We build packing lines for plants that bag plastic granules. Their full pallets must travel held together and closed against rain, so we want our own pallet stretch hood wrapping machine.

1. Volume: about 20 machines a year.
2. Load: pallets 1,100 mm wide and 1,320 mm long, with three 145 mm runners along the line. Bags are stacked to the pallet's outline, up to 1,700 mm high with the pallet. 2,000 kg at most.
3. Pallets arrive and leave on roller lines 600 mm above the floor, straight through, without an operator.
4. At least 80 loads an hour, two shifts, in a dusty hall.
5. The hood covers the top and all sides, and its hem grips under the pallet.
6. Film: gusseted polyethylene tube, 100 µm, 900 mm wide when flat, opening to 900 mm square. Reels are 820 mm across, with a 152 mm core, and weigh 420 kg. Stretched film pulls with up to 2.3 kN at each corner.
7. Space: 7.5 m across the line, 8 m along it, 6.5 m clear height. Machine and fence together weigh at most 7.5 t.
8. Supply: 400 V three-phase, no more than 15 kW in use; air at 6 bar through a G1/2 connection.
9. People are kept from moving parts at every opening, at the distances of ISO 13855, while pallets pass freely.
10. Whatever hangs above head height stays up if power or its drive fails, and can be locked there for service.
11. A fitter with tools, 150 kg together, reaches the overhead parts without a hired platform.
12. One person loads a reel with the hall's crane and threads the film.
13. Price: a middle-class machine. Cost matters, but not ahead of uptime.
14. Making: we have a general fabrication and machine shop with a paint line. Regular suppliers cover castings, forgings, mouldings, extrusions, gears, heat treatment, rubber work and drives.

## Design

**What the load asks**

A 2,000 kg pallet weighs 19.6 kN. At 80 loads an hour, one cycle may take 45 s. The film has to grow from a 900 mm square to more than 1,100 x 1,320 mm, against 2.3 kN at each corner. Four fingers do this: they gather the hood, stretch it and draw it down.

**Getting the hem under the pallet**

The fingers must finish below the pallet. If it stayed on the rollers, the hoist would have to sink 200 mm further. The beams that carry the fingers end 180 mm above the floor, so they would then lie 20 mm below it. I therefore raise the pallet 200 mm, to 800 mm. The finger tips go down to 732 mm, 68 mm under it.

Four blades rise between the station's rollers. A 25 kN ball screw jack carries the 19.6 kN and about 1.9 kN of table. Four 50 mm posts guide the table in bronze bushes.

The station's rollers are only 980 mm wide, against 1,400 mm on the line. Its side plates reach 508 mm from the centre and the axle bolts' heads 514 mm, and the finger feet come in to 527 mm. The roller chains run between two pallet runners.

**Two beams that pass the conveyor**

A closed lifting frame would be stiffer, but its cross members would land on the rollers. I use two separate side beams, each on a carriage between two columns. The beam is 150 x 150 x 8 mm tube. Film pull bends it sideways by 2.3 kN x 0.58 m = 1.3 kNm, or 7 MPa. Its width comes from the two sled rails, whose blocks need 132 mm.

**From a square mouth to an oblong load**

Gathering film in the square mouth, each finger stands at 409, 409 mm from the centre. At full stretch it stands at 600, 720 mm. The moves differ by 120 mm, so an arm on a fixed diagonal cannot make both.

Plain cross slides could. But an arm square to the beam would take 1.6 kN across its tip at 430 mm, or 0.7 kNm sideways. I put the arm on the diagonal, where the pull runs along it, and the arm on a sled that moves along the beam.

- Arm: a 4.8 Nm servo on a 10 mm pitch screw gives 2π x 4.8 / 0.01 x 0.9 = 2.7 kN, against 2.3 kN.
- Sleds: the front and rear sled hang on opposite runs of one chain, which keeps them centred. They need 2 x 1.63 = 3.3 kN; the gearmotor gives 5 kN.

**Fingers and gathered film**

Film slides over the fingers, so they are bright stainless steel with acetal strips and round horns. The weakest section is the 20 mm foot at its front screws. With the pull at the middle of the strips, 2.3 kN x 187 mm = 430 Nm on 4,133 mm³ gives 104 MPa. With all the pull at the tip it would be 190 MPa, close to yield. The film must therefore lie spread over the finger's height.

A driven 120 mm roller gathers the film against a roller in the finger. A 40 mm cylinder presses it with up to 750 N, and its motor pulls with 20 Nm / 0.06 m = 330 N.

**Holding the hoist up**

Each loaded carriage is estimated at 480 kg, so both need 9.4 kN. One 5.5 kW gearmotor gives 10.2 kN at 0.51 m/s, and 20 kN for short peaks. The steady 10.2 kN is only 8 % over a need that rests on an estimated mass: the carriages must be weighed and the motor checked. A motor on each side would save the countershafts, but a fault could leave the two beams at different heights.

Each carriage hangs on two 16B chains. A carriage loads its head shaft with 4.7 kN x 81 mm = 380 Nm, and a 630 Nm spring-applied brake sits on each of those shafts. Pneumatic pins lock the parked carriages. Both chains of a side are gripped by one clamp, which is therefore a critical piece. It must become two, one to a chain, each able to hold the carriage alone.

**Opening, welding and cutting the tube**

Suction boxes pull the tube open to 900 mm, and swing clamps hold its corners. One toothed belt moves both opener bars, so they stay centred; its motor gives 900 N. Each jaw closes with a 63 mm cylinder, 1.87 kN on a 900 mm seam. I choose impulse bands over permanently hot bars, because film hangs between the open jaws. A rodless cylinder draws the knife 960 mm across the 900 mm tube with 295 N.

**Film from the reel**

The feed roller runs at 540 mm/s. The reel's motor reaches 590 mm/s even at the bare core, and a dancer trims it. The reel's shaft only rests on cradle rollers, so a crane can lower it in. The price is that the drive's torque must be limited as the reel empties, or the gear would push the light shaft up in its saddle. Half a turn of a flatted shaft opens the nip by 3 mm for threading.

The conveyors give 130 Nm x 13/18 / 0.0445 m = 2.1 kN. Rolling drag at 5 % of the load is 1 kN.

**Steelwork for twenty a year**

Twenty machines do not pay for casting patterns, and cast sleds would need the same milling. Frames are sawn tube and laser-cut plate, welded; covers are folded sheet. Hollow sections hold the mass down: even all 6.1 t on the four 200 x 200 x 8 mm columns would be only 2.5 MPa.

Welding distorts, so the rail seats on beams and arms are milled 1.5 mm deep afterwards. Shims take up the rest at the arm blocks, the hoist motor and the guide rollers. The hoist's shafts are bar with milled keyways. Motors, rails, screws, chains, cylinders and safety devices are bought, with sealed bearings and wipers against dust.

**Cables, assembly and service**

Machine cables end in a terminal box on the right frame. Six connectors lead on to a separate control cabinet. Hanging loops feed the carriages, clamped at both ends.

The lift is anchored first, then the conveyors and side frames. Carriages are lowered into their tracks before the head ring closes them in. The film head is built on the bench and craned in. Deck, reel stand, fence and cables follow. A steep stair leads to the deck at 4.55 m, where removable leaves of 16 kg open the way to the head shafts, the hoist chains and the film head.

**Check against the brief**

The model below still lacks the changes asked for here and at the chain clamp, and cannot be released without them.

- Load of 2,000 kg: met, 21.5 kN on a 25 kN jack. Raised, a 1,700 mm load ends at 2,500 mm, under finger feet parked at 3,394 mm. The guides centre only 1,100 mm pallets; a 1,000 mm one would have 60 mm of play a side.
- Line height of 600 mm, straight through: met.
- 80 loads an hour: to be tested. Two hoist strokes take 12 s and the pallet transfer 8 s; the whole cycle is estimated at 36 s.
- Two shifts in dust: to be tested. Fatigue of the finger feet and their welds must be worked out first.
- Hem under the pallet: met in travel, by 68 mm. How the film snaps in is to be tested.
- Film and reel: met in size; 420 kg bend the reel's 50 mm shaft by 0.7 kNm, or 57 MPa; arms and sleds exceed the film's pull. The fingers' margin depends on how the film lies on them, which is to be tested.
- Space: met, 6.6 m across, 6.9 m along and 5.7 m high, without the cabinet, which still needs a place.
- Mass: estimated at 6.1 t, to be weighed.
- Supply: 400 V and G1/2 met. 15 kW missed by rating: the largest group running together has 15.4 kW (hoist 5.5, arms 6, sleds 2.2, reefing 1, blower 0.7), before losses. The control must stagger these drives, and the draw is then to be measured.
- Guarding: missed at the reel, the fence and the conveyors. The reel's light curtain stands 150 mm from a full reel, which at 2 m/s leaves at most 75 ms to stop. It must move out to the ISO 13855 distance for the reel's measured stopping time; 0.9 m is free across the line. The curtains at the conveyors need a stopping test, and the 210 mm gap under the fence needs a reach check. The panels must come down by 50 mm, to 160 mm on a floor that is never quite flat, as a body can pass a slot over 180 mm (ISO 13857). For the same reason the way in under the conveyors, 311 mm high between trestle bars and rollers, must be closed at the infeed and the outfeed, in line with the light curtains. A centred pallet that mutes these leaves 330 mm open on its right; a fixed guard must cut that below 180 mm, and guides must centre pallets ahead of the infeed's curtain. Fully out, the rear right arm comes within 145 mm of the 37 mm mesh, which asks for 200 mm, so finer mesh must go there.
- Staying up and locking: met for a power failure and at rest, 630 Nm against 380 Nm. Missed if a coupling or transfer chain breaks in motion: the hoist's only encoder sits on the gearmotor and would not see the carriage fall, so nothing closes its brake at once. Each head shaft needs its own encoder, which closes the brake when shaft and motor disagree; the drop until it holds is to be tested.
- Overhead access: reach met for the film head, head shafts and hoist chains; the 4 mm leaves and the treads must still be worked out for 150 kg. Missed at the hoist's gearmotor, whose gearbox lies under the fixed rear strip of the deck and whose motor juts out behind it, at the safety brakes outside the deck's edge, at the lock cylinders 3.6 m up, and at the film roller 3.2 m up on the reel side. These still need a ladder or a platform. The strip needs a lift-out leaf, and each machine its own wheeled platform; how that reaches over the outfeed and the reel stand, and the right side, where the stair is in its way, has to be worked out.
- One-person reel change: missed when a reel runs out, as the film's end is sensed 3.3 m up. The sensor must move down to where new film can be joined on from the floor; the reel change is then to be tested.
- Price, and shop hours for 20 machines a year: not costed.

design.py (build123d, millimetres) builds the pieces and their assembly, and ends with product, the parts list, where each made piece names the folder of its shop programs. Part 1 of 7:

FILE: design.py
"""Pallet stretch hood wrapping machine. X runs across the conveyor, Y along it; the origin is on the floor under the load."""
import copy
import math
from collections import namedtuple

from build123d import *


X, Y, Z = Vector(1, 0, 0), Vector(0, 1, 0), Vector(0, 0, 1)
BOTH = (-1, 1)


def grid(dx, dy, x=0, y=0):
    """The corners of a rectangle about (x, y)."""
    return [(x + a * dx / 2, y + b * dy / 2) for a in BOTH for b in BOTH]


def row(count, pitch):
    """Evenly spaced places about 0."""
    return [(k - (count - 1) / 2) * pitch for k in range(count)]


def circle(count, diameter, start=0):
    """Evenly spaced places on a bolt circle."""
    turns = [math.radians(start + 360 * k / count) for k in range(count)]
    return [(diameter / 2 * math.cos(a), diameter / 2 * math.sin(a)) for a in turns]


def span(x0, x1, y0, y1):
    """The outline of a rectangle between limits."""
    return [(x0, y0), (x1, y0), (x1, y1), (x0, y1)]


def pitch_radius(chain, teeth):
    return chain.pitch / 2 / math.sin(math.pi / teeth)


# ---------------------------------------------------------------- Materials and finishes
S235, S355, C45, FREE_CUTTING = "mild steel S235", "structural steel S355", "steel C45", "free-cutting steel 11SMnPb30"
STAINLESS, ALUMINIUM, ALUMINIUM_SHEET, BRONZE, ACETAL = "stainless steel 304", "aluminium 6061-T6", "aluminium 5052-H32", "phosphor bronze", "acetal (POM)"
GREY, DARK, ORANGE, YELLOW, BLACK = "#b4b4b0 paint", "#4a4d4c paint", "#d2401a paint", "#e09a12 paint", "black paint"
MOTOR_GREY, ZINC, BRIGHT = "#56626c paint", "zinc steel", "stainless steel"

# ---------------------------------------------------------------- Catalogue sizes
CLEAR = {4: 4.5, 5: 5.5, 6: 6.6, 8: 9, 10: 11, 12: 13.5, 16: 17.5, 20: 22}  # ISO 273 clearance holes
PITCH = {4: 0.7, 5: 0.8, 6: 1, 8: 1.25, 10: 1.5, 12: 1.75, 16: 2, 20: 2.5}
CAP_HEAD = {4: (7, 3), 5: (8.5, 4), 6: (10, 5), 8: (13, 6), 10: (16, 8), 12: (18, 10)}  # ISO 4762: head, key
HEXAGON = {6: (10, 4, 5.2), 8: (13, 5.3, 6.8), 10: (16, 6.4, 8.4), 12: (18, 7.5, 10.8), 16: (24, 10, 14.8), 20: (30, 12.5, 18)}  # flats, head, nut
KEY = {25: (8, 7, 4), 35: (10, 8, 5), 50: (14, 9, 5.5)}  # DIN 6885 by shaft: width, height, depth in the shaft
COLLAR, COLLAR_WIDTH = {50: 80}, 18  # DIN 705 set collars
RIVET_NUT = {5: (7, 12), 6: (9, 15)}  # hole, length
SLIP, PRESS, LEAD_IN, VENT = 0.04, 0.09, 0.5, 4.5
Chain = namedtuple("Chain", "pitch roller inner plate width")  # ISO 606
CHAIN_06B, CHAIN_08B = Chain(9.525, 6.35, 5.72, 8.2, 11), Chain(12.7, 8.51, 7.75, 11.8, 15)
CHAIN_10B, CHAIN_16B = Chain(15.875, 10.16, 9.65, 14.7, 18), Chain(25.4, 15.88, 17.02, 21, 32)
Worm = namedtuple("Worm", "length below above width centres bolts motor_d motor_length box shaft key")  # worm gearmotors: M8 on a square of "bolts"
WORM_SHAFT = 25
WORM_50, WORM_63 = Worm(120, 60, 84, 85, 50, 60, 130, 220, -1, WORM_SHAFT, 28), Worm(144, 72, 102, 103, 63, 67, 156, 300, 1, WORM_SHAFT, 28)
WORM_75 = Worm(172, 86, 119, 112, 75, 81, 156, 330, -1, 35, 45)
Flange = namedtuple("Flange", "bore span bolt length width foot height ring ring_height")  # two-bolt flange bearings
UCFL_205, UCFL_210 = Flange(25, 99, 12, 130, 68, 13, 27, 34, 36), Flange(50, 157, 16, 197, 115, 15, 40, 62, 54)
Rail = namedtuple("Rail", "width height screw seat block_width block_length top across along tapped")  # ball rails and their blocks
RAIL_20, RAIL_25 = Rail(20, 17.5, 5, 9, 44, 78, 30, 32, 36, 7.5), Rail(23, 22, 6, 13, 48, 84, 36, 35, 35, 9)
RAIL_SEAT = 1.5  # the seats of the size 25 rails are milled this deep into their tubes after welding
RAIL_SCREW_PITCH = 180  # every third hole of the 60 mm pattern is drawn
Ram = namedtuple("Ram", "bore square length bolts screw rod thread pitch nose spigot")  # ISO 15552 cylinders; nose: rod shoulder when drawn in
RAM_40, RAM_63 = Ram(40, 54, 105, 38, 6, 16, 12, 1.25, 30, (35, 22)), Ram(63, 75, 121, 56.5, 8, 20, 16, 1.5, 37, (45, 29))
Hub = namedtuple("Hub", "bore diameter length screw")  # length: from the middle of the teeth; the set screw stands opposite the keyway
Fold = namedtuple("Fold", "line thick radius length")  # a folded sheet: the middle line of its section


def rail_stops(rail, first, last):
    """The two M10 stop screws beside a rail, which act as pins, for blocks whose middles reach first and last: (along, across)."""
    reach = (rail.block_length + CAP_HEAD[10][0]) / 2
    return [(x, rail.width / 2 + 9) for x in (first - reach, last + reach)]


def rail_screws(length):
    return row(int((length - 30) // RAIL_SCREW_PITCH) + 1, RAIL_SCREW_PITCH)

# ---------------------------------------------------------------- Roller conveyors
CONVEYOR_TOP, ROLLER_TUBE, ROLLER_PITCH, AXLE_D = 600, (88.9, 3), 12 * CHAIN_08B.pitch, 20
ROLLER_R = ROLLER_TUBE[0] / 2
ROLLER_Z = CONVEYOR_TOP - ROLLER_R
Section = namedtuple("Section", "rollers width stub sheet")  # stub: a short tube beyond the sprockets; sheet: of the side members
LINE = Section(9, 1400, 0, 4)
STATION = Section(15, 980, 130, 8)  # its chains run between two runners of the pallet and its sides are flat, so that the fingers sink beside it
CAP_ROOM, SPROCKET_ROOM, CHAIN_ROWS = 10, 70, (22, 48)  # from the tube's end to the side member, and to the two rows of teeth
ROLLER_TEETH, CONVEYOR_TEETH, CONVEYOR_HUB = 13, 18, Hub(25, 45, 26, 6)
SIDE_TOP, SIDE_HEIGHT, SIDE_FLANGE, SIDE_SHEET = 591, 200, 30, LINE.sheet
GUARD_WIDTH, GUARD_SHEET, GUARD_SCREW = 98, 2, 19
CASE_FLOOR_Z, CASE_WIDTH, CASE_OPENING, NECK_D = 497, GUARD_WIDTH - SIDE_FLANGE - 3 * GUARD_SHEET, 122, 34  # the closed chain case; the drive chain comes up through its opening
GUIDE_PLAY, GUIDE_THICK, GUIDE_LOW, GUIDE_THROAT, GUIDE_MOUTH, GUIDE_STAYS = 10, 15, CONVEYOR_TOP + 5, (-870, -980), -1400, (-990, -1125)  # they centre the pallet
SWITCH_LUG = 35  # from its root to its M18 sensor
STATION_EYE_Z, STATION_EYES = 480, (-675, 2.5 * ROLLER_PITCH, 675)  # the pallet is in place when only the middle one sees it
LEG, LEG_TOP, LEG_INSET, LEG_BOLTS, TRESTLE_Z = (60, 60, 8), 490, 120, (425, 465), 170
TRESTLE_BAR = (60, 60, 4)
FOOT_THICK, LEG_FOOT, LEG_ANCHOR = 10, (80, 170), 62
CONVEYOR_MOTOR_Z, MOTOR_PLATE, DRIVE_GUARD_RISE, DRIVE_GUARD_SCREWS = 300, 10, 30, grid(122, 80)
APRON_DEPTH, APRON_DROP, APRON_SHEET, APRON_CHEEK, APRON_BOLTS = 170, 60, 3, 8, 30

# ---------------------------------------------------------------- Pallet lift
LIFTED, RAISED, SUNK = 100, 100, 20  # as drawn the blades stand LIFTED over the rollers; they rise RAISED further, and park SUNK under them
LIFT_WIDTH, LIFT_PLATE, LIFT_BASE_LENGTH, LIFT_TABLE_LENGTH = 480, 20, 1000, 1140
BLADE_HEIGHT, BLADE_THICK, BLADE_WIDTH, BLADE_HEEL = 300, 12, STATION.width, 80  # three prongs, one for each runner of the pallet
BLADE_GAP = [STATION.width / 2 - STATION.stub - x for x in (SPROCKET_ROOM - 5, 5)]  # the rollers' chains pass between the prongs
LIFT_WEB, LIFT_PLAY = (1100, 100, 12), 0.3
BLADE_YS = [k * ROLLER_PITCH for k in (-3.5, -0.5, 0.5, 3.5)]
LIFT_TABLE_Z = CONVEYOR_TOP + LIFTED - BLADE_HEIGHT - LIFT_PLATE  # underside
LIFT_POSTS, LIFT_POST = grid(340, 5 * ROLLER_PITCH), (50, 500)
LIFT_ANCHORS = grid(400, 920)
LIFT_SLEEVE, SLEEVE_BORE = [(80, 160), (72 + PRESS, LIFT_PLATE)], 60  # a bush in each end
LIFT_BUSH = [(SLEEVE_BORE + PRESS, 30)]
JACK_BOLTS, JACK_NUT_BOLTS, JACK_FOOT, JACK_HEIGHT = grid(190, 100), circle(4, 80, 45), 20, 140

# ---------------------------------------------------------------- Side frames
COLUMN, COLUMN_X, COLUMN_Y = (200, 200, 8), 1290, 480
COLUMN_OUT, COLUMN_FACE, BAY = COLUMN_X + COLUMN[0] / 2, COLUMN_Y + COLUMN[1] / 2, COLUMN_Y - COLUMN[1] / 2  # BAY: half the room between two columns
COLUMN_FOOT, COLUMN_FOOT_THICK, COLUMN_ANCHORS = 350, 20, grid(280, 280)
CAP_THICK, CAP_BOLTS = 25, grid(110, 110)
HEAD_Z, HEAD_HEIGHT = 3950, 450
HEAD_TOP = HEAD_Z + HEAD_HEIGHT
TIE, TIE_X, SILL_Z, TIE_ZS, TIE_BOLTS = (80, 160, 8), 1340, 105, (850, 1450), 500
SILL = (*TIE[:2], 12)
TRACK, TRACK_X, TRACK_Z, TRACK_LENGTH = (90, 40, 12), 1250, 100, 3820  # welded on in a jig that sets their gauge
BUFFER, BUFFER_Y, BUFFER_PAD, STRIKER = (50, 30), 310, 15, (60, 30, 15)
LIMIT_X, LIMIT_GAP, LIMIT_REACH, LIMIT_PAST = TRACK_X - TRACK[0] / 2 - SWITCH_LUG, 6, 38, 10  # the switches look at the side of a cheek, which passes them

# ---------------------------------------------------------------- Head ring
BOX_IN, HEAD_FRONT, HEAD_REAR = 1060, 830, 1190
BOX_FLOOR, BOX_WEB, BOX_END = 15, 10, 5
PANEL_DEPTH, PANEL_SHEET, NUT_PLATE_THICK = 200, 5, 10
MOTOR_BEAM, MOTOR_SEAT, MOTOR_BOLTS = (200, 100, 6), 20, grid(150, 250)
FILM_HEAD_BOLTS, DECK_BOLTS = grid(1200, 1334), grid(400, 1390)

# ---------------------------------------------------------------- Hoist
HOIST_DOWN, HOIST_UP, OVERTRAVEL = 3030, 100, 60  # fully down, the finger tips are 68 under the raised pallet; the buffers lie OVERTRAVEL beyond each end
HOIST_TEETH, HOIST_HUB, HOIST_SHAFT, HOIST_KEY = 20, Hub(50, 90, 45, 10), 50, 50
HOIST_R = pitch_radius(CHAIN_16B, HOIST_TEETH)
GEARBOX_AXIS, GEARBOX_WIDTH, GEARBOX_SHAFT, MOTOR_SHIM = 180, 200, 200, 2
SHAFT_Z = HEAD_Z + MOTOR_BEAM[1] + MOTOR_SEAT + MOTOR_SHIM + GEARBOX_AXIS
HOIST_CENTRES, COUNTER_Y = 162 * CHAIN_16B.pitch, 40 * CHAIN_16B.pitch
IDLER_Z, IDLER_PLATE, IDLER_BOLTS = SHAFT_Z - HOIST_CENTRES, 20, grid(240, 80)
CHAIN_XS, TRANSFER_X, KEY_OFFSET = (1175, 1245), 1112, 14
HEAD_SHAFT_X, HEAD_SHAFT_LENGTH, COUNTER_END = 1000, 585, 1160
COUPLING, COUPLING_BOLTS, COUPLING_KEY, SPIGOT = [(160, 20), (85, 60)], circle(4, 125, 45), 45, 8  # the gearbox's shaft stands SPIGOT into the other half and centres it
COUNTER_START = GEARBOX_SHAFT + SPIGOT + 2
BRAKE_SCREW = 122  # the set screw in the brake's hub
BRAKE, BRAKE_BOLTS, BRAKE_HUB = [(280, 10), (230, 100)], circle(4, 255, 45), (90, 135)  # one on each head shaft, behind couplings and transfer chains

# ---------------------------------------------------------------- Carriages with the side beams
BEAM, BEAM_X, BEAM_Z, BEAM_LENGTH, BEAM_CAP = (150, 150, 8), 1030, 3285, 2120, 4
BEAM_TOP, BEAM_IN, BEAM_OUT = BEAM_Z + BEAM[1] / 2, BEAM_X - BEAM[0] / 2, BEAM_X + BEAM[0] / 2
CARRIAGE_Z, CARRIAGE_HEIGHT, CARRIAGE_PLATE, CARRIAGE_OUT = 3470, 580, 15, 1290
CHEEK_Y, CHEEK_THICK, GUIDE_ROLLER_PITCH, ROLLER_SHIM, SIDE_PLAY = 325, 20, 460, 3, 1  # shims of 0 to 6 suit each roller to its track as welded
ANCHOR_THICK, CLAMP_THICK, ANCHOR_SCREWS = 20, 15, [(x, z) for x in (1145, 1210, 1274) for z in (-50, 50)]
HOIST_COMB, COMB_BACK = (135, 15), 20.5  # length, with end teeth that fit between two rollers, and thickness; from the chain's pitch line to the clamp
CLAMP_SLEEVE = [(20, COMB_BACK + CHAIN_16B.plate / 2)]
BUFFER_Z = CARRIAGE_Z - CARRIAGE_HEIGHT / 2 - HOIST_DOWN - OVERTRAVEL - BUFFER[1]
LIMIT_Y = -CHEEK_Y - CHEEK_THICK / 2 - LIMIT_GAP - LIMIT_REACH
LIMIT_ZS = (CARRIAGE_Z - CARRIAGE_HEIGHT / 2 - HOIST_DOWN - LIMIT_PAST, CARRIAGE_Z + CARRIAGE_HEIGHT / 2 + HOIST_UP + LIMIT_PAST)
LOCK_Y, LOCK_Z, LOCK_STROKE, LOCK_PIN, LOCK_BUSH = 230, 3600, 25, [(29.9, 59), ((29.9, 24), 6)], [(58, 5), (50, 35)]
LOCK_FLANGE, LOCK_FLANGE_BOLTS = 10, grid(100, 50)
SLED_TEETH, SLED_HUB, SLED_CENTRES, SLED_CHAIN_X = 16, Hub(WORM_75.shaft, 60, 40, 6), 106 * CHAIN_10B.pitch, 929
SLED_R = pitch_radius(CHAIN_10B, SLED_TEETH)
SLED_MOTOR_X, BRACKET_REACH, BRACKET_BOLTS, BRACKET_PAD = 865, 170, grid(52, 84), 15
SLED_Y, SLED_BLOCKS, SLED_GAUGE, SLED_STROKE = 890, 200, 84, 400
SLED_RAIL, SLED_RAIL_Y = 750, 685
SLED_STOPS = rail_stops(RAIL_25, SLED_Y - SLED_BLOCKS / 2 - SLED_STROKE, SLED_Y + SLED_BLOCKS / 2)

# ---------------------------------------------------------------- Corner units
# In a corner's own frame S runs from the finger out along the arm, and T across it, away from the columns.
FINGER_X, FINGER_Y, ARM_ANGLE = 600, 720, 45
ARM, ARM_Z, ARM_NOSE, ARM_TAIL, ARM_CAP = (120, 80, 8), 3490, 60, 1500, 6
ARM_TOP, ARM_BOTTOM = ARM_Z + ARM[0] / 2, ARM_Z - ARM[0] / 2
ARM_IN, ARM_OUT = 550, 100
ARM_RAIL, ARM_RAIL_S, ARM_BLOCKS = 1100, 930, (565, 715)
ARM_STOPS = rail_stops(RAIL_25, ARM_BLOCKS[0] - ARM_OUT, ARM_BLOCKS[1] + ARM_IN)
SLED_PLATE, SLED_CHEEK, CHEEK_SEAT, CHEEK_SHIM = 20, 15, 3, 1  # the cheeks' seats are milled after welding; shims take up the rest
CHEEK_HALF, CHEEK_TOP, CHEEK_STEP = (ARM_BLOCKS[1] - ARM_BLOCKS[0]) / 2 + 45, 35, -RAIL_25.block_width / 2 - 2
CHEEK_SCREWS = [place for s in row(2, ARM_BLOCKS[1] - ARM_BLOCKS[0]) for place in grid(RAIL_25.along, RAIL_25.across, s)]
SLED_TOP = BEAM_TOP - RAIL_SEAT + RAIL_25.top + SLED_PLATE
SLED_OUTLINE = [(-150, -200), (10, -200), (110, -100), (110, 220), (190, 300), (40, 450), (-150, 260)]
HANGER_Y, HANGER_THICK, GRIP, SLED_COMB, GRIP_SCREWS = 735, 12, (60, 50), 8, grid(40, 34)
RUN_GAP = 4  # between an opener's end plate and the free run of its belt
COMB_SPACER, COMB_X = 10, SLED_CHAIN_X - (CHAIN_10B.inner - SLED_COMB) / 2  # the combs lie against the inner link plates on the hanger's side
HANGER_FACE = COMB_X - SLED_COMB / 2 - COMB_SPACER
SCREW_T, SCREW_Z, SCREW_S, BALL_SCREW = -190, 3475, 426, [(17, 30), (20, 56), (32, 795)]
SERVO_S, SERVO_PLATE, SERVO_PILOT, SERVO_BOLTS, JAW_COUPLING_S = 365, 12, 95, circle(4, 115, 45), 385
THRUST_S, THRUST_PLATE, THRUST_BORE, THRUST_BOLTS = 490, 20, 57, circle(4, 70, 45)  # FK20 unit
NUT_S, NUT_PLATE, NUT_BOLTS = 1190, 25, circle(4, 65, 45)
FINGER_HEIGHT, FINGER_SHEET, FINGER_HALF, FINGER_S, WING, NOTCH = 316, 6, 38, 5, 48, 96
FINGER_FOOT, FINGER_SCREWS, FINGER_DOWELS = 20, grid(80, 38, 125), [(110, 0), (140, 0)]
RIB_THICK, RIB_GAP, RIB_DEPTH = 8, 48, 36
SPINE, SPINE_THICK, BLADE_SCREWS = 210, 15, row(2, 150)
FINGER_ROLLER, FINGER_ROLLER_S, FINGER_ROLLER_ZS = [(40, 46)], -8, (3680, 3742)
STRIP, STRIP_MIDDLE, STRIP_Z, STRIP_SCREWS = (274, 34, 5), 30, 3607, row(3, 110)
HORN, HORN_END, HORN_MIDDLE = (16, 52), 6, 28  # the film slides over a round horn on each wing, level with the tip roller's crown
FINGER_BORE, FINGER_SPACER = 27.99, [(16, FINGER_ROLLER[0][1] - 2 * 8)]  # for two 6001 bearings, and between their inner rings
FOOT_NOSE, FOOT_END = [(-42, 60), (-25, 78), (20, 40)], 190  # half the foot's outline, as (S, T)
PAD_END, PAD_THICK, PAD_SCREWS = 72, 16, [(-15, 0), (35, 0)]  # the touch-down switch covers all of the foot that can meet the load
SLIDE_STROKE, SLIDE_SPARE, SLIDE_RAIL, SLIDE_RAIL_S, SLIDE_BLOCKS = 100, 12, 400, 300, (180, 350)
SLIDE_BASE, SLIDE_WIDTH, SLIDE_CHEEK, SLIDE_NOSE, SLIDE_END = 10, 100, 8, 50, 465
SLIDE_TOP = ARM_TOP + RAIL_20.top + SLIDE_BASE
PUSH_Z, PUSH_LUG, PUSH_PLATE = 3612, 15, 10
PUSH_S = SLIDE_END + RAM_40.nose + SLIDE_STROKE - SLIDE_SPARE
REEF_S, REEF_Z, REEF_TYRE, REEF_WIDTH = 76, 3700, (120, 10), 50
# The tyre meets the counter roller so far ahead of its place as drawn, with stroke to spare in the cylinder.
PINCH = REEF_S - FINGER_ROLLER_S - math.sqrt(((REEF_TYRE[0] + FINGER_ROLLER[0][0]) / 2) ** 2 - (REEF_Z - FINGER_ROLLER_ZS[0]) ** 2)
REEF_CORE, REEF_WHEEL_SCREWS = [(REEF_TYRE[0] - 2 * REEF_TYRE[1] - 0.1, REEF_WIDTH), (76, 4.5)], circle(3, 60)
REEF_AXLE = [(25, 25), (19.98, 75)]
REEF_SPACER = [(26, REEF_AXLE[1][1] / 2 - 12)]  # one between the inner rings of two 6004 bearings, and one beside them
SHROUD_R, SHROUD_LEG, SHROUD_WIDTH = 54, 130, 21  # it keeps the folds out of the chain
REEF_TEETH, REEF_HUB, REEF_CHAIN_T, REEF_MOTOR_S, REEF_MOTOR_Z = 30, Hub(25, 45, 24, 6), 35, 400, 3660

# ---------------------------------------------------------------- Film head
FILM_WIDTH, FILM_THICK = 900, 0.4  # the flat tube: four layers of 100 um in the gussets
FILM_ROLLER = 2 * (COLUMN_FACE - CAP_ROOM)
CHASSIS_Y, CHASSIS_PLATE, CHASSIS_HALF, CHASSIS_LOW, TOWER_HALF, TOWER_TOP = 600, 12, 960, 4010, 250, 4790
CHASSIS_TIE, CHASSIS_TIE_X, CHASSIS_TIE_Z = (100, 60, 5), 665, 4360
CHASSIS_FOOT = (120, 80, 12)
FEED_Z, FEED_COVER, FEED_LENGTH = 4690, (110, 10.5), 1040
FEED_X = FEED_COVER[0] / 2
FEED_PLUG = [(ROLLER_TUBE[0], 8), (ROLLER_TUBE[0] - 2 * ROLLER_TUBE[1] - 0.8, 20)]  # it enters the raw tube freely, and is welded at its shoulder
FEED_SHAFT, FEED_STUB, FEED_SHAFT_Y, FEED_TUBE, FEED_KEY = 260, 146, 504, FEED_LENGTH + 40, 60
FEED_MOTOR_Y, FEED_MOUNT, FEED_MOUNT_BOLTS = 680, 8, [(-75, -55), (75, -55), (-75, 55)]
FEED_SLEEVE = [(34, FEED_MOTOR_Y - CHASSIS_Y - CHASSIS_PLATE - UCFL_205.ring_height)]
FEED_SPACER = [(25, FEED_MOTOR_Y - FEED_MOUNT - CHASSIS_Y - CHASSIS_PLATE)]
BRAKE_X = COLUMN_OUT + FEED_SPACER[0][1]  # the hoist's safety brakes stand on the same spacers
LEVER_THICK, LEVER_PIVOT, LEVER_SPRING, LEVER_HALF = 15, 90, 65, 20
LEVER_BUSH = [(25, CHASSIS_Y - COLUMN_FACE - LEVER_THICK - 0.2), (15.9, LEVER_THICK + 0.4)]
NIP_SPRING, NIP_WIRE, NIP_TURNS, NIP_SEAT = (18, 40), 3, 8, 10  # 46 long when free: the two give 720 N at the nip
RELEASE_D, RELEASE_FLAT, RELEASE_FLATS, RELEASE_HANDLE, RELEASE_STOP = 20, 4, (556, 598), (120, 18, 8), 50  # half a turn opens the nip by 3 and leaves it open
RELEASE_X, RELEASE_Z = FEED_X - LEVER_HALF - RELEASE_FLAT - 0.5, FEED_Z + 68
RELEASE_ENDS = (-CHASSIS_Y - CHASSIS_PLATE - 20, CHASSIS_Y + CHASSIS_PLATE + 1)
RELEASE_STOPS = [(RELEASE_X + x, RELEASE_Z - RELEASE_HANDLE[1] - CAP_HEAD[10][0] / 2) for x in row(2, 2 * RELEASE_STOP)]
GUIDE_BAR, GUIDE_X, GUIDE_Z = 20, 8, 4520
JAW, JAW_Z, JAW_GAP, JAW_PLATE, JAW_BLOCK_X, JAW_RAIL, JAW_BOSS = (60, 60, 6), 4330, 60, 10, 205, 580, 130
JAW_STROKE = JAW_GAP + 3  # the jaws meet on the film before the pistons reach their ends
SEAL_RAIL, SEAL_SCREWS, BAND, BAND_BED, BAND_Z, BAND_TAIL = (980, 60, 20), row(4, 300), (1040, 8, 1), (980, 14, 3), 8, 12
GRIP_STRIP, GRIP_STRIP_ZS = (SEAL_RAIL[0], 8, 5), row(2, 48)  # 1 proud of the band: they hold the film cold, above and below the seam
TENSIONER, TENSIONER_Y, TENSIONER_SCREWS = (60, 44, SEAL_RAIL[2] + BAND_BED[2]), 524, [(x, -11) for x in row(2, 36)]  # each takes up 5; the hot band grows by 2.7
JAW_X = JAW_GAP + FILM_THICK / 2 + BAND[2] + BAND_BED[2] + SEAL_RAIL[2] + JAW[0] / 2
RAM_BAR = (120, 50, 8)
RAM_BAR_X = JAW_X + JAW[0] / 2 + JAW_BOSS + RAM_63.nose - RAM_BAR[2]
BAR_HALF = CHASSIS_Y - RAIL_20.top - JAW_PLATE  # half the length of jaws and opener bars
KNIFE_STROKE, KNIFE_RAM, KNIFE_RIDER, KNIFE_THICK, KNIFE_BEVEL = 960, (1110, 40, 40), (80, 34, 14), 2, 20
KNIFE_FEET, KNIFE_SCREWS = row(2, 1090), [(-22, 0), (22, 0)]
KNIFE_OUTLINE = [(-35, -15), (35, -15), (35, 28), (0, 78), (-35, 28)]  # with the jaws shut, the film meets the middle of each edge

# ---------------------------------------------------------------- Film opener
SUCTION_X, OPENER_STROKE = 450, 448
SUCTION_BOX, SUCTION_Y, SUCTION_Z, SUCTION_HEIGHT, SUCTION_CAP = (60, 160, 4), 370, 3845, 350, 4
SUCTION_HOLES = [(y, z) for y in row(4, 32) for z in range(30, 300, 50)]
OPENER_BAR, OPENER_Z, OPENER_BLOCK_X, OPENER_RAIL = (60, 60, 4), 4170, 630, 1480
OPENER_X = SUCTION_X + SUCTION_BOX[0] + OPENER_BAR[0] / 2
OPENER_STOPS = rail_stops(RAIL_20, OPENER_BLOCK_X - OPENER_STROKE, OPENER_BLOCK_X)
BELT_Z, BELT_CENTRES, BELT, PULLEY_TEETH, PULLEY_HUB = 4075, 1540, (16, 4), 25, Hub(25, 45, 24, 6)  # AT10
BELT_Y, BELT_R = CHASSIS_Y - RAIL_20.top + RUN_GAP + BELT[0] / 2, PULLEY_TEETH * 10 / math.tau
PULLEY_R, BELT_BAR, BELT_BAR_SCREWS = BELT_R - BELT[1] / 2, 6, row(2, 20)
BELT_GRIP, OPENER_MOTOR_Y, OPENER_BRACKET_BOLTS = 28, 520, [(150, -35), (150, 35)]
SWING, SWING_Z, SWING_X, SWING_SCREWS = (44, 38, 80), 3900, 30, [(-12, 12), (12, 68)]
CLAMP_HOOK, CLAMP_SWING, SWING_PAD = 12, 180, 8  # swung back, the hooks lie behind the suction faces
SWING_Y = SUCTION_Y + (SUCTION_BOX[1] + SWING[1]) / 2 + SWING_PAD
BLOWER_SEAT, BLOWER_BOLTS = 10, grid(130, 200)

# ---------------------------------------------------------------- Deck, landing and stair
DECK_BEAM, DECK_JOIST, DECK_SHEET = (50, 150, 3), (50, 100, 3), 4
DECK_Z = HEAD_TOP + DECK_BEAM[1] + DECK_SHEET
DECK_FRONT, WELL_X, WELL_Y = 900, 300, 750
JOIST_XS, HATCH_YS = (WELL_X + DECK_JOIST[0] / 2, BOX_IN - 100), row(3, 2 * WELL_Y / 3)  # three leaves of 16 kg lift out on each side, for hoist and film head
HATCH, HAND_SLOT, HAND_SLOT_XS = (COLUMN_OUT - WELL_X - 34, 2 * WELL_Y / 3 - 4), (120, 32), (500, 1160)
HATCH_X = WELL_X + 2 + HATCH[0] / 2
COVER_Y, COVER_HEIGHT, COVER_SCREWS, FILM_SLOT = 798, 350, [(x, 24) for x in row(2, 400)], 14  # over the well; the film enters by a slot 300 from the nip
FILM_SLOT_ZS = [FEED_Z + FEED_X + z - DECK_Z for z in row(2, FILM_SLOT)]
LANDING_LEFT, LANDING_RIGHT, LANDING_FRONT = 780, 2790, 1550
POLE, POLE_XS, POLE_FOOT, POLE_ANCHORS, LUG_HOLE = (88.9, 4), (852, 2730), 180, [(-65, -65), (65, 65)], 55
TOE_SHEET, TOE_HEIGHT, FASCIA_Z = 3, 150, 4475
HEIGHT_SENSOR_XS, HEIGHT_SENSOR_Z, SENSOR_LUG = row(2, 1020), 4425, (70, 60, 10)
HOOP, HOOP_HEIGHT, HOOP_BEND, KNEE_Z, HOOPS = (40, 40, 3), 1100, 120, 600, {"Long": 1900, "Short": 540}
STAIR_X, STAIR_WIDTH, STAIR_FOOT_Y, RISERS, GOING = 2380, 600, 1350, 18, 125
STAIR_HEAD_XS = (STAIR_X - STAIR_WIDTH / 2 - 90, LANDING_RIGHT - DECK_BEAM[0] / 2)  # the guards' posts on the front beam
RISE = DECK_Z / RISERS
STAIR_LEAN = math.degrees(math.atan(GOING / RISE))
STRINGER_LENGTH = (HEAD_TOP - 2 * FOOT_THICK) / math.cos(math.radians(STAIR_LEAN))
STAIR_PLATE, STAIR_PLATE_HOLE = (66, 260), 105
HANDRAIL, HANDRAIL_OFFSETS, HANDRAIL_START, HANDRAIL_LENGTH, STAIR_POSTS = (30, 30, 3), (315, 540), 1150, 4400, (1200, 2950, 4700)

# ---------------------------------------------------------------- Reel stand and film path
REEL_X, REEL_Z, REEL_D, REEL_CORE = -2400, 790, 820, 152
STAND_LEG, STAND_XS, STAND_Y, STAND_HEIGHTS, STAND_CROSS_Z = (100, 100, 4), (-2520, -1520), 790, (720, 1220), 260
STAND_RAIL, STAND_RAIL_TOP = (100, 150, 6), 710
SADDLE_THICK, CRADLE_ROLLER, CRADLE_ANGLE = 20, (47, 24), 45
REEL_SHAFT, REEL_SHAFT_Y = (50, 1780), -850
CRADLE_REACH = (REEL_SHAFT[0] + CRADLE_ROLLER[0]) / 2 + SLIP
CRADLE = [(side * CRADLE_REACH * math.sin(math.radians(CRADLE_ANGLE)), -CRADLE_REACH * math.cos(math.radians(CRADLE_ANGLE))) for side in BOTH]
REEL_COLLAR = [(96, 22), ((96, 60), 20)]  # its cone draws a reel that hangs up to 20 aside in between the saddles
REEL_CHUCK, CHUCK_SCREW = [((REEL_CORE - 8, REEL_CORE + 8), 50), (REEL_CORE + 8, 15), (80, 30)], 80  # a cone that is knocked into the core
GEAR_MODULE, GEAR_TEETH, PINION_TEETH, GEAR_WIDTH, GEAR_Y, BACKLASH = 4, 50, 20, 30, 856, 0.3
REEL_GEAR, GEAR_PIN = [(GEAR_MODULE * (GEAR_TEETH + 2), GEAR_WIDTH), (80, 30)], 45
REEL_PINION, PINION_SCREW = [(GEAR_MODULE * (PINION_TEETH + 2), GEAR_WIDTH), (50, 20)], 40
PINION_Z = REEL_Z - GEAR_MODULE * (GEAR_TEETH + PINION_TEETH) / 2
HOOD_FOOT, HOOD_FOOT_X, HOOD_SCREWS = (120, 70, 12), 135, [(x, 0) for x in row(2, 70)]
GEAR_HOOD_HALF, GEAR_HOOD_LOW, GEAR_HOOD_YS = 125, STAND_RAIL_TOP + HOOD_FOOT[2] - REEL_Z, (844, 934)  # about the reel's axis
FILM_PLATE, RISER_X, MID_ROLLER_Z = 10, -1610, 3205
TOP_ROLLER_Z = FEED_Z + FEED_COVER[0] / 2 - ROLLER_R
FIRST_ROLLER, LOW_ROLLER = (-1830, 720), (RISER_X - 2 * ROLLER_R - FILM_THICK, 150)
DANCER_PIVOT, DANCER_LENGTH, DANCER_DROOP, DANCER_SWING, DANCER_STOP = (-1760, 510), 545, 36, 15, 120
DANCER_SPACER = [(30, FILM_PLATE + LEVER_BUSH[0][1] + 0.2)]
FILM_EYE, EYE_SCREWS = (75, 65, 25), [(0, -20), (0, 20)]
FILM_EYE_X, FILM_EYE_Y, FILM_EYE_RISE = -1470, 70 - FILM_WIDTH / 2, 100  # it looks at the web, over the mid roller


def on_dancer(along, across=0, raised=0):
    """A place (x, z) that is measured along the dancer's arm, and across it upward."""
    a = math.radians(DANCER_DROOP - raised)
    return DANCER_PIVOT[0] - along * math.cos(a) - across * math.sin(a), DANCER_PIVOT[1] - along * math.sin(a) + across * math.cos(a)


DANCER_STOPS = [on_dancer(DANCER_STOP, -LEVER_HALF - CAP_HEAD[10][0] / 2), on_dancer(DANCER_STOP, LEVER_HALF + CAP_HEAD[10][0] / 2, DANCER_SWING)]
DANCER_SWITCH = on_dancer(75, 15, DANCER_SWING)

# ---------------------------------------------------------------- Fence, door and light curtains
FENCE_HEIGHT, FENCE_GAP, FENCE_Y = 2000, 210, -2510
POST, POST_FOOT, POST_ANCHORS, POST_CAP, GUSSET = (80, 80, 3), 160, [(-58, -58), (58, 58)], 3, (38, 120, 5)
PANEL_TUBE, PANEL_SCREWS, MESH_WIRE, MESH_PITCH = (25, 25, 2), (450, 1800), 3, 40
PANELS = {"Wing": 310, "Narrow": 690, "Medium": 900, "Barred": 960, "Wide": 1220}  # widths; the last two have a middle bar
LEFT_POST_X, RIGHT_POST_X, REAR_POST_X = -2760, 1130, -850
RETURN_ANGLE, RETURN_BEND, RETURN_LAP = 22, 55, 15  # the panel that runs back from the left corner post
DOOR_GAP, DOOR_TOP, DOOR_TAB, DOOR_TAB_ZS, HINGE_ZS, HINGE_AXIS, HANDLE_Z = 20, 1900, (90, 40, 5), (310, 1850), (480, 1600), 12, 970
DOOR_PITCH = PANELS["Narrow"] + 2 * DOOR_GAP + POST[0]
STOP_BOX, STOP_Z, STOP_OFFSET, STOP_SCREWS, BUTTON_PITCH = (105, 155, 65), 1620, -35, row(2, 180), 72
STOP_STATION, DECK_STOP_Z = (72, 80, 60), 800  # further stop buttons
PITCHES = {size: width + POST[0] for size, width in PANELS.items()}
REAR_Y = FENCE_Y + 4 * PITCHES["Wide"]
STOP_POSTS = {(RIGHT_POST_X, FENCE_Y): Y, (RIGHT_POST_X + PITCHES["Barred"] + DOOR_PITCH, FENCE_Y + PITCHES["Wide"]): X,  # inside and outside the door, and the way they look
              (REAR_POST_X, REAR_Y): Y, (REAR_POST_X - 2 * PITCHES["Narrow"] - PITCHES["Barred"], REAR_Y): -Y}  # at the outfeed and at the reel
INTERLOCK, DOOR_SWING = (50, 120, 40), 195.8  # wide open, the door leans on its post
TONGUE, TONGUE_BASE, TONGUE_SCREWS = (3, 28, 23), 8, [(x, 0) for x in row(2, 22)]  # the switch locks it in
BOLT, BOLT_STROKE, BOLT_KNOB, KEEPER_X, KEEPER_THICK = (-62, 75, 20, 10), 45, 66, 28, 12  # from, to, width and thickness
CURTAIN_POST, CURTAIN_XS, CURTAIN_YS, CURTAIN_TOP = (140, 80, 3), (-822, 990), (FENCE_Y + 400, REAR_Y - 400), 1600
WING_X, WING_SCREWS = -45, (450, 1400)  # a wing closes the way round each curtain post
CURTAIN, CURTAIN_Z, CURTAIN_SCREWS, CURTAIN_RAIL = (36, 930, 40), 1125, [(0, y) for y in row(2, 890)], 8  # from 60 over the rollers
DECK_CURTAIN_Z = DECK_Z + 25 + CURTAIN[1] / 2
BARRIER_X, BARRIER_YS, BARRIER_TOP, BARRIER_Z = -2960, (-1720, 2480), 1230, 740
MUTING_Z, MUTING_ARM, MUTING_EYE, MUTING_EYES = 950, 240, (22, 62, 28), row(2, 470)
EYE_STALKS, EYE_Z, PALLET_EYE, PALLET_EYE_OFFSET = [(890, -3060), (870, -1780), (870, 1780)], 675, (130, 90, 50), 25

# ---------------------------------------------------------------- Electrics and air
ENCLOSURE, ENCLOSURE_WALL, ENCLOSURE_Z, LID_SCREWS = (600, 760, 120), 1.5, sum(TIE_ZS) / 2, grid(578, 738)
GEAR_TRAY, GEAR_TRAY_BOLTS = (550, 660, 6), grid(TIE_BOLTS, TIE_ZS[1] - TIE_ZS[0])
DIN_RAIL, DIN_RAIL_ZS, DIN_SCREWS = (545, 35, 7.5), (-220, 0, 220), row(2, 400)  # EN 60715 top-hat rail
ENTRIES, ENTRY_D, ENTRY_HEIGHT, ENTRY_FRAME = row(22, 24), 20.5, 38, (550, 44, 12)
MODULE_XS = (-100, 160)
CONNECTOR, CONNECTOR_CUT, CONNECTOR_SCREWS = (43, 140, 4), (35, 112), grid(32, 130)  # flange, cut-out and screws of a size 24 B panel housing
CONNECTOR_ZS, CONNECTOR_HEIGHTS = row(3, 145), (38, 88)
CONNECTORS = [(name, (z, h)) for z in CONNECTOR_ZS for name, h in zip(("Signal connector", "Base connector"), CONNECTOR_HEIGHTS)]
TERMINALS, IO_STATION, SAFETY_MODULE = (44, 12, 60, 48), (14, 20, 100, 75), (4, 22.5, 100, 95)  # slices, pitch, width, height
VALVES, VALVES_Y, VALVES_Z, VALVE_SCREWS = (300, 110, 70), -300, 4200, [(-138, 0), (138, 0)]
CARRIAGE_BOX, CARRIAGE_BOX_Z, CARRIAGE_BOX_SCREWS = (260, 140, 80), 3690, [(-115, 0), (115, 0)]
AIR_PANEL, AIR_UNIT, AIR_SCREWS = (550, 120, 6), (200, 62, 62), [(-85, 0), (85, 0)]
DUCT_Z, DUCT_LENGTH, WINDOW, WINDOW_Z, HOIST_CABLE_Y = 1800, 2100, (170, 60), 4085, 875
FLOOR_TRAY, FLOOR_TRAY_X, FLOOR_TRAY_Y, FLOOR_RUN = (140, 40, 2.5), 350, 1500, 22
FLOOR_TRAY_LENGTH, CROSSING_Y, FENCE_RUN_Y = 2300, 680, FENCE_Y + 44
CABLE_LUG, LOOP_FIXED, LOOP_MOVING, LOOP_LANES = (100, 56, 8), (1335, 608, 1850), (1155, 900, 3275), row(3, 25)
CABLE_CLAMP, CABLE_CLAMP_SCREWS = (84, 48, 20), [(12.5, y) for y in row(2, 36)]
ARM_ENTRY_S, ARM_EXIT_S, TEAR_SENSOR = 1060, 230, 35
EARTH_STUD, EARTH_GAP, EARTH_LEAD = [(30, 10), (16, 6)], 75, 6
TRUNK, HOIST_CABLE, MOTOR_CABLE, BUS, SIGNAL, AIR_MAIN, AIR_LINE, SUCTION_HOSE = 20, 16, 11, 13, 5, 12, 6, 38  # outside diameters

# ---------------------------------------------------------------- What the machine works on
PALLET, PALLET_RUNNER, PALLET_BOARD = (1100, 1320, 144), 145, 22
BAG, BAG_ROUND, BAG_LAYERS = (660, 440, 140), 58, 11
HOOD_Z, HOOD_FOLDS, HOOD_CLEAR, HOOD_EAR = 3472, 3, 39, (300, 45)
HOOD_TOP = FINGER_ROLLER_ZS[1] + FINGER_ROLLER[0][0] / 2
HOOD_DROP = HOOD_TOP - CONVEYOR_TOP - LIFTED - SUNK - PALLET[2] - BAG_LAYERS * BAG[2]


# ================================================================ Features that many pieces share
def plate(outline, thick, corner=0, mode=Mode.ADD):
    """A flat plate about the XY plane."""
    with BuildSketch() as face:
        Polygon(*outline, align=None)
        if corner:
            fillet(face.vertices(), corner)
    extrude(face.sketch, thick / 2, both=True, mode=mode)


def block(x0, x1, y0, y1, z0, z1, corner=0, mode=Mode.ADD):
    """A block or pocket between limits, with its upright corners rounded."""
    with BuildSketch(Plane.XY.offset(z0)) as face:
        Polygon(*span(x0, x1, y0, y1), align=None)
        if corner:
            fillet(face.vertices(), corner)
    extrude(face.sketch, z1 - z0, dir=Z, mode=mode)


def holes(diameter, places):
    """Through holes along Z."""
    with Locations(*places):
        Hole(diameter / 2)


def rounds(diameter, length, starts=((0, 0, 0),), along=Z, mode=Mode.ADD):
    """Round bars or bosses, each from its start."""
    with Locations(*[Plane(start, z_dir=along) for start in starts]):
        Cylinder(diameter / 2, length, align=(Align.CENTER, Align.CENTER, Align.MIN), mode=mode)


def bores(diameter, depth, starts=((0, 0, 0),), along=Z):
    """Holes of a given depth, each from its start."""
    rounds(diameter, depth, starts, along, Mode.SUBTRACT)


def hexagon(flats, z0, z1, mode=Mode.ADD):
    with BuildSketch(Plane.XY.offset(z0)) as face:
        RegularPolygon(flats / 2, 6, major_radius=False)
    extrude(face.sketch, z1 - z0, mode=mode)


def tube(section, length, start=0):
    """A hollow section (width along X, height along Y, wall) along Z; its corners are 1.5 walls round."""
    width, height, wall = section
    with BuildSketch(Plane.XY.offset(start)) as face:
        RectangleRounded(width, height, 1.5 * wall)
        RectangleRounded(width - 2 * wall, height - 2 * wall, 0.5 * wall, mode=Mode.SUBTRACT)
    extrude(face.sketch, length)


def pipe(section, length):
    """A round tube (diameter, wall) from z = 0."""
    with BuildSketch() as face:
        Circle(section[0] / 2)
        Circle(section[0] / 2 - section[1], mode=Mode.SUBTRACT)
    extrude(face.sketch, length)


def channel(section, length):
    """A channel (width along X, legs along +Y, wall) from z = 0, its back on the XZ plane."""
    width, legs, wall = section
    block(-width / 2, width / 2, 0, legs, 0, length)
    block(wall - width / 2, width / 2 - wall, wall, legs, 0, length, mode=Mode.SUBTRACT)


def contour(steps):
    """The outside (radius, z) of a turned piece of (diameter, length) steps from z = 0, with a lead-in at both ends."""
    points, z = [], 0
    for diameter, length in steps:
        first, last = diameter if isinstance(diameter, tuple) else (diameter, diameter)
        points += [p for p in ((first / 2, z), (last / 2, z + length)) if p not in points]
        z += length
    (r0, _), (r1, _) = points[0], points[-1]
    return [(r0 - LEAD_IN, 0), (r0, LEAD_IN), *points[1:-1], (r1, z - LEAD_IN), (r1 - LEAD_IN, z)]


def turned(steps, bore=0):
    """A piece revolved about Z, with a chamfered through bore if one is given."""
    outside = contour(steps)
    length, r = outside[-1][1], bore / 2
    inside = [(r + LEAD_IN, length), (r, length - LEAD_IN), (r, LEAD_IN), (r + LEAD_IN, 0)] if bore else [(0, length), (0, 0)]
    with BuildSketch(Plane.XZ) as face:
        Polygon(*outside, *inside, align=None)
    revolve(face.sketch, Axis.Z)


def strip(line, thick, radius):
    """The section on the YZ plane of a sheet whose middle follows line; radius: inside of the bends, one for all or one each."""
    points = [Vector(*p) for p in line]
    ways = [(b - a).normalized() for a, b in zip(points, points[1:])]
    pairs = list(zip([ways[0], *ways], [*ways, ways[-1]]))
    mitres = [Z.cross(a + b) * (thick / 2 / (1 + a.dot(b))) for a, b in pairs]
    radii = [0, *(radius if isinstance(radius, list) else [radius] * (len(line) - 2)), 0]
    with BuildSketch(Plane.YZ) as face:
        Polygon(*[p - m for p, m in zip(points, mitres)], *[p + m for p, m in zip(points, mitres)][::-1], align=None)
        for point, mitre, (a, b), r in list(zip(points, mitres, pairs, radii))[1:-1]:
            for side in BOTH:
                inside = side * a.cross(b).Z > 0
                fillet(face.vertices().sort_by_distance(point + mitre * side)[0], r if inside else r + thick)
    return face.sketch


def folded(fold):
    """A folded sheet, centred along X."""
    extrude(strip(fold.line, fold.thick, fold.radius), fold.length / 2, both=True)


def keyway(shaft, z0, z1):
    """A hub's keyway on the +X side."""
    width, height, depth = KEY[shaft]
    block(0, shaft / 2 + height - depth + 0.3, -width / 2, width / 2, z0, z1, mode=Mode.SUBTRACT)


def key_seat(shaft, z, length, mode=Mode.SUBTRACT):
    """A round-ended key seat on the +X side of a shaft, or the key that lies in it."""
    width, height, depth = KEY[shaft]
    with BuildSketch(Plane((shaft / 2 - depth, 0, z), x_dir=Z, z_dir=X)) as face:
        SlotOverall(length, width)
    extrude(face.sketch, height, mode=mode)


def seat_size(length):
    """Length and width of a rail's seat, whose round ends lie beyond the rail."""
    return length + RAIL_25.width + 3, RAIL_25.width + 1


def rail_seats(length, faces):
    """A milled seat in each of these faces, along its X."""
    with BuildSketch(*faces) as seats:
        SlotOverall(*seat_size(length))
    extrude(seats.sketch, -RAIL_SEAT, mode=Mode.SUBTRACT)


def cut_tube(section, length):
    """A plain length of hollow section, vented for welding."""
    with BuildPart() as piece:
        tube(section, length)
        bores(VENT, section[2], [(0, -section[1] / 2, length / 2)], Y)
    return piece.part


def flat(width, height, thick, corner=0, hole=0, places=()):
    """A rectangular plate about the origin, with holes of one size."""
    with BuildPart() as piece:
        plate(span(-width / 2, width / 2, -height / 2, height / 2), thick, corner)
        if hole:
            holes(hole, places)
    return piece.part


# ================================================================ Standard parts and bought units
def make_cap_screw(d, length):
    with BuildPart() as piece:
        rounds(d, length, along=-Z)
        rounds(CAP_HEAD[d][0], d)
        hexagon(CAP_HEAD[d][1], 0.45 * d, d, Mode.SUBTRACT)
    return piece.part


def make_bolt(d, length):
    with BuildPart() as piece:
        rounds(d, length, along=-Z)
        hexagon(HEXAGON[d][0], 0, HEXAGON[d][1])
    return piece.part


def make_button_screw(d, length):
    with BuildPart() as piece:
        rounds(d, length, along=-Z)
        Cone(0.875 * d, 0.55 * d, 0.55 * d, align=(Align.CENTER, Align.CENTER, Align.MIN))
        hexagon(CAP_HEAD[d][1] - 1, 0.2 * d, d, Mode.SUBTRACT)
    return piece.part


def make_sunk_screw(d, length):
    with BuildPart() as piece:
        rounds(d, length, along=-Z)
        Cone(d / 2, 1.12 * d, 0.62 * d, align=(Align.CENTER, Align.CENTER, Align.MAX))
        hexagon(round(0.63 * d), -0.4 * d, 0, Mode.SUBTRACT)
    return piece.part


def make_set_screw(d, length):
    with BuildPart() as piece:
        rounds(d, length, along=-Z)
        hexagon(d / 2, -0.5 * d, 0, Mode.SUBTRACT)
    return piece.part


def make_nut(d):
    with BuildPart() as piece:
        hexagon(HEXAGON[d][0], 0, HEXAGON[d][2])
        Hole(d / 2)
    return piece.part


def make_washer_screw(d, length):
    """The origin is under the captive washer."""
    with BuildPart() as piece:
        add(Pos(Z=1.6) * make_cap_screw(d, length))
        rounds(2 * d, 1.6)
    return piece.part


def make_rod_nut(d):
    with BuildPart() as piece:
        hexagon(HEXAGON[d][0], 0, d / 2)
        Hole(d / 2)
    return piece.part


def make_floor_anchor(d, grip):
    """A wedge anchor with washer and nut; what lies in the slab is left off"""
    with BuildPart() as piece:
        rounds(d, grip + 1.3 * d, [(0, 0, -grip)])
        rounds(2 * d, 0.2 * d)
        hexagon(HEXAGON[d][0], 0, 0.2 * d + HEXAGON[d][2])
    return piece.part


def make_key(shaft, length):
    with BuildPart() as piece:
        key_seat(shaft, 0, length, Mode.ADD)
    return piece.part


def make_ring(bore, outside, width):
    with BuildPart() as piece:
        pipe((outside, (outside - bore) / 2), width)
    return piece.part


def make_collar(bore):
    with BuildPart() as piece:
        pipe((COLLAR[bore], (COLLAR[bore] - bore) / 2 - SLIP), COLLAR_WIDTH)
        bores(10, bore, [(0, 0, COLLAR_WIDTH / 2)], -X)
    return piece.part


def toothed_rim(chain, teeth, z=0):
    """One row of sprocket teeth between the shoulders that the chain's plates ride on."""
    r = pitch_radius(chain, teeth)
    seat = chain.roller / 2 + 0.1
    with BuildSketch(Plane.XY.offset(z)) as face:
        Circle(r + 0.3 * chain.roller)
        with PolarLocations(r + seat, teeth):
            SlotOverall(4 * seat, 2 * seat, mode=Mode.SUBTRACT)
    extrude(face.sketch, 0.46 * chain.inner, both=True)
    rounds(2 * r - chain.plate - 0.1, chain.width, [(0, 0, z - chain.width / 2)])


def keyed_hub(hub, top):
    """A hub toward -Z with bore, keyway and a tapped hole for its set screw."""
    rounds(hub.diameter, hub.length, along=-Z)
    holes(hub.bore, [(0, 0)])
    keyway(hub.bore, -hub.length, top)
    bores(hub.screw, hub.diameter / 2, [(0, 0, hub.screw - hub.length)], -X)


def make_sprocket(chain, teeth, hub):
    with BuildPart() as piece:
        toothed_rim(chain, teeth)
        keyed_hub(hub, chain.width)
    return piece.part


def make_plate_wheel(chain, teeth, bore, screws=()):
    with BuildPart() as piece:
        toothed_rim(chain, teeth)
        Hole(bore / 2)
        if screws:
            holes(CLEAR[5], screws)
    return piece.part


def loop_outline(r0, r1, centres):
    """The region inside a band round two wheels, at the origin and at x = centres."""
    lean = (r0 - r1) / centres
    rise = math.sqrt(1 - lean ** 2)
    a, b = (r0 * lean, r0 * rise), (centres + r1 * lean, r1 * rise)
    with BuildSketch() as face:
        with BuildLine():
            ThreePointArc(a, (-r0, 0), (a[0], -a[1]))
            Line((a[0], -a[1]), (b[0], -b[1]))
            ThreePointArc((b[0], -b[1]), (centres + r1, 0), b)
            Line(b, a)
        make_face()
    return face.sketch

def chain_comb(chain, seats, length, tip, back, thick):
    """A toothed plate that reaches between a chain's plates; the rollers lie in its seats along y = 0."""
    seat = chain.roller + 0.3
    plate(span(-length / 2, length / 2, tip, back), thick)
    with BuildSketch() as gaps, Locations(*[(x, -seat / 2) for x in row(seats, chain.pitch)]):
        SlotOverall(2 * seat, seat, rotation=90)
    extrude(gaps.sketch, thick, both=True, mode=Mode.SUBTRACT)


def make_chain(chain, teeth0, teeth1, centres, combed=()):
    """An endless roller chain, drawn at rest: two bands, with rollers along the free runs but not where a comb travels (side, from, to)"""
    r0, r1, half = pitch_radius(chain, teeth0), pitch_radius(chain, teeth1), chain.plate / 2
    free = centres - 2 * math.sqrt(2 * max(r0, r1) * chain.roller) - chain.roller
    places = [centres / 2 + x for x in row(int(free // chain.pitch) + 1, chain.pitch)]
    rollers = [(x, side) for x in places for side in BOTH if not any(side == run and start < x < end for run, start, end in combed)]
    with BuildPart() as piece:
        extrude(loop_outline(r0 + half, r1 + half, centres), chain.width / 2, both=True)
        extrude(loop_outline(r0 - half, r1 - half, centres), chain.width / 2, both=True, mode=Mode.SUBTRACT)
        Box(4 * centres, 4 * centres, chain.inner, mode=Mode.SUBTRACT)
        rounds(chain.roller, chain.inner, [(x, side * (r0 + (r1 - r0) * x / centres), -chain.inner / 2) for x, side in rollers])
    return piece.part


def finned_motor(at, diameter, length):
    """A fan-cooled motor along the plane's Z, with its terminal box toward the plane's X."""
    with BuildSketch(at.offset(12)) as fins:
        Circle(0.43 * diameter)
        with PolarLocations(0.45 * diameter, 16, 11.25):
            Rectangle(0.09 * diameter, 0.03 * diameter)
    extrude(fins.sketch, 0.6 * length)
    rounds(diameter, 12, [at.origin], at.z_dir)
    with BuildSketch(Plane(at.origin, x_dir=at.z_dir, z_dir=at.y_dir)) as cowl:
        Polygon((0.6 * length, 0), (length, 0), (length, 0.4 * diameter), (length - 0.1 * diameter, diameter / 2), (0.6 * length, diameter / 2), align=None)
    revolve(cowl.sketch, Axis(at.origin, at.z_dir))
    with BuildSketch(Plane(at.origin + at.z_dir * 0.32 * length, x_dir=at.z_dir, z_dir=at.x_dir)) as box:
        RectangleRounded(0.6 * diameter, 0.6 * diameter, 6)
    extrude(box.sketch, 0.75 * diameter)


def make_worm_gearmotor(worm):
    """Case and motor: the output lies along Z, the motor points along +X on the +Y side."""
    half = worm.width / 2
    with BuildPart() as piece:
        block(-worm.length / 2, worm.length / 2, -worm.below, worm.above, 6 - half, half - 6, 16)
        rounds(2 * worm.below - 8, worm.width, [(0, 0, -half)])
        rounds(1.1 * worm.centres, worm.length + 24, [(-worm.length / 2 - 4, worm.centres, 0)], X)
        finned_motor(Plane((worm.length / 2 + 20, worm.centres, 0), x_dir=Y * worm.box, z_dir=X), worm.motor_d, worm.motor_length)
        Hole((worm.shaft + 15) / 2 + SLIP)
        for side in BOTH:
            bores(8, 14, [(x, y, side * half) for x, y in grid(worm.bolts, worm.bolts)], Z * -side)
    return piece.part


def make_worm_output(worm, shaft=0):
    """The output sleeve below z = 0: hollow and keyed, or with a keyed shaft of that length."""
    with BuildPart() as piece:
        rounds(worm.shaft + 15, worm.width, along=-Z)
        if shaft:
            rounds(worm.shaft, shaft)
            key_seat(worm.shaft, shaft - 2 - worm.key / 2, worm.key, Mode.ADD)
        else:
            Hole(worm.shaft / 2)
            keyway(worm.shaft, -worm.width, 0)
    return piece.part


def make_flange_housing(unit):
    ear = (unit.length - unit.span) / 2
    with BuildPart() as piece:
        extrude(loop_outline(unit.width / 2, ear, unit.span / 2), unit.foot, dir=Z)
        mirror(about=Plane.YZ)
        rounds(unit.width - 6, unit.height)
        Hole(unit.ring / 2 + SLIP)
        holes(CLEAR[unit.bolt], [(x, 0) for x in row(2, unit.span)])
    return piece.part


def make_flange_insert(unit):
    with BuildPart() as piece:
        rounds(unit.ring, unit.ring_height - 2, [(0, 0, 2)])
        Hole(unit.bore / 2)
        bores(6, unit.ring / 2, [(0, 0, unit.ring_height - 5)], -X)
    return piece.part


def make_rail(rail, length):
    """A ball rail along X, standing on z = 0."""
    with BuildPart() as piece:
        block(-length / 2, length / 2, -rail.width / 2, rail.width / 2, 0, rail.height)
        with Locations(*[(0, side * rail.width / 2, rail.height - 7) for side in BOTH]):
            Box(length, 5, 5, mode=Mode.SUBTRACT)
        with Locations(*[(x, 0, rail.height) for x in rail_screws(length)]):
            CounterBoreHole(rail.screw / 2 + 0.5, CAP_HEAD[rail.screw][0] / 2 + 0.5, rail.height - rail.seat)
    return piece.part


def make_rail_block(rail):
    half = rail.block_length / 2
    with BuildPart() as piece:
        block(-half, half, 1 - rail.block_width / 2, rail.block_width / 2 - 1, 5, rail.top - 1)
        block(13 - half, half - 13, -rail.block_width / 2, rail.block_width / 2, 5, rail.top)
        block(-half, half, -rail.width / 2 - SLIP, rail.width / 2 + SLIP, 0, rail.height + SLIP, mode=Mode.SUBTRACT)
        with Locations(*[(0, side * rail.width / 2, rail.height - 7) for side in BOTH]):
            Box(rail.block_length, 5 - 2 * SLIP, 5 - 2 * SLIP)
        bores(rail.screw, rail.tapped, [(x, y, rail.top) for x, y in grid(rail.along, rail.across)], -Z)
    return piece.part


def make_cylinder_barrel(ram, stroke):
    """The front face is on z = 0, the barrel below it."""
    half, length = ram.square / 2, ram.length + stroke
    with BuildPart() as piece:
        block(2 - half, half - 2, 2 - half, half - 2, -length, 0, 10)
        block(-half, half, -half, half, -30, 0, 6)
        block(-half, half, -half, half, -length, 30 - length, 6)
        rounds(*ram.spigot)
        bores(ram.rod + 2 * SLIP, 35 + ram.spigot[1], [(0, 0, -35)])
        bores(ram.bore, stroke + 25, [(0, 0, -35)], -Z)
        bores(ram.screw, 16, [(x, y, 0) for x, y in grid(ram.bolts, ram.bolts)], -Z)
    return piece.part


def make_cylinder_rod(ram, stroke):
    """The shoulder is on z = 0, the thread above it."""
    with BuildPart() as piece:
        rounds(ram.rod, ram.nose + stroke + 60, along=-Z)
        rounds(ram.bore - 2 * SLIP, 25, [(0, 0, -ram.nose - stroke - 60)])
        rounds(ram.thread, 2 * ram.thread)
    return piece.part


def make_barrel_sensor(d, length):
    """A threaded sensor: its nut bears on z = 0, its face looks along -Z."""
    with BuildPart() as piece:
        rounds(d, length + 25, [(0, 0, -length)])
        hexagon(d + 6, 0, 4)
    return piece.part


# ================================================================ Conveyors
def side_fold(section):
    half = SIDE_SHEET / 2
    top, bottom = SIDE_TOP - half, SIDE_TOP - SIDE_HEIGHT + half
    return Fold([(SIDE_FLANGE, top - ROLLER_Z), (half, top - ROLLER_Z), (half, bottom - ROLLER_Z), (SIDE_FLANGE, bottom - ROLLER_Z)], SIDE_SHEET, SIDE_SHEET, side_length(section))


def side_length(section):
    return math.floor(section.rollers * ROLLER_PITCH) - 1


def inner_width(section):
    return section.width + CAP_ROOM + (CAP_ROOM if section.stub else SPROCKET_ROOM)


def tube_length(section):
    return section.width - (section.stub + SPROCKET_ROOM if section.stub else 0)


def trestles(section):
    return row(2, (section.rollers - 1) * ROLLER_PITCH - 2 * LEG_INSET)


def guard_screws(section):
    return row(3, side_length(section) / 2 - 150)


def guard_fold(section):
    edge = SIDE_FLANGE + 2 * GUARD_SHEET
    return Fold([(edge - GUARD_WIDTH, GUARD_SHEET / 2), (edge, GUARD_SHEET / 2), (edge, -24)], GUARD_SHEET, GUARD_SHEET, side_length(section))


def roller_tube(length):
    with BuildPart() as piece:
        pipe(ROLLER_TUBE, length)
    return piece.part


def roller_axle(length):
    with BuildPart() as piece:
        rounds(AXLE_D, length)
        bores(10, 28)
        bores(10, 28, [(0, 0, length)], -Z)
    return piece.part


def make_line_side():
    """A folded channel along X; the roller axles are on z = 0, the flanges point to +Y."""
    with BuildPart() as piece:
        folded(side_fold(LINE))
        bores(CLEAR[10], SIDE_SHEET, [(x, 0, 0) for x in row(LINE.rollers, ROLLER_PITCH)], Y)
        ends = row(2, side_length(LINE) - 2 * APRON_BOLTS)
        bores(CLEAR[8], SIDE_SHEET, [(x, 0, z - ROLLER_Z) for x in trestles(LINE) + ends for z in LEG_BOLTS], Y)
        bores(4, SIDE_SHEET, [(x, GUARD_SCREW, SIDE_TOP - ROLLER_Z) for x in guard_screws(LINE)], -Z)
    return piece.part
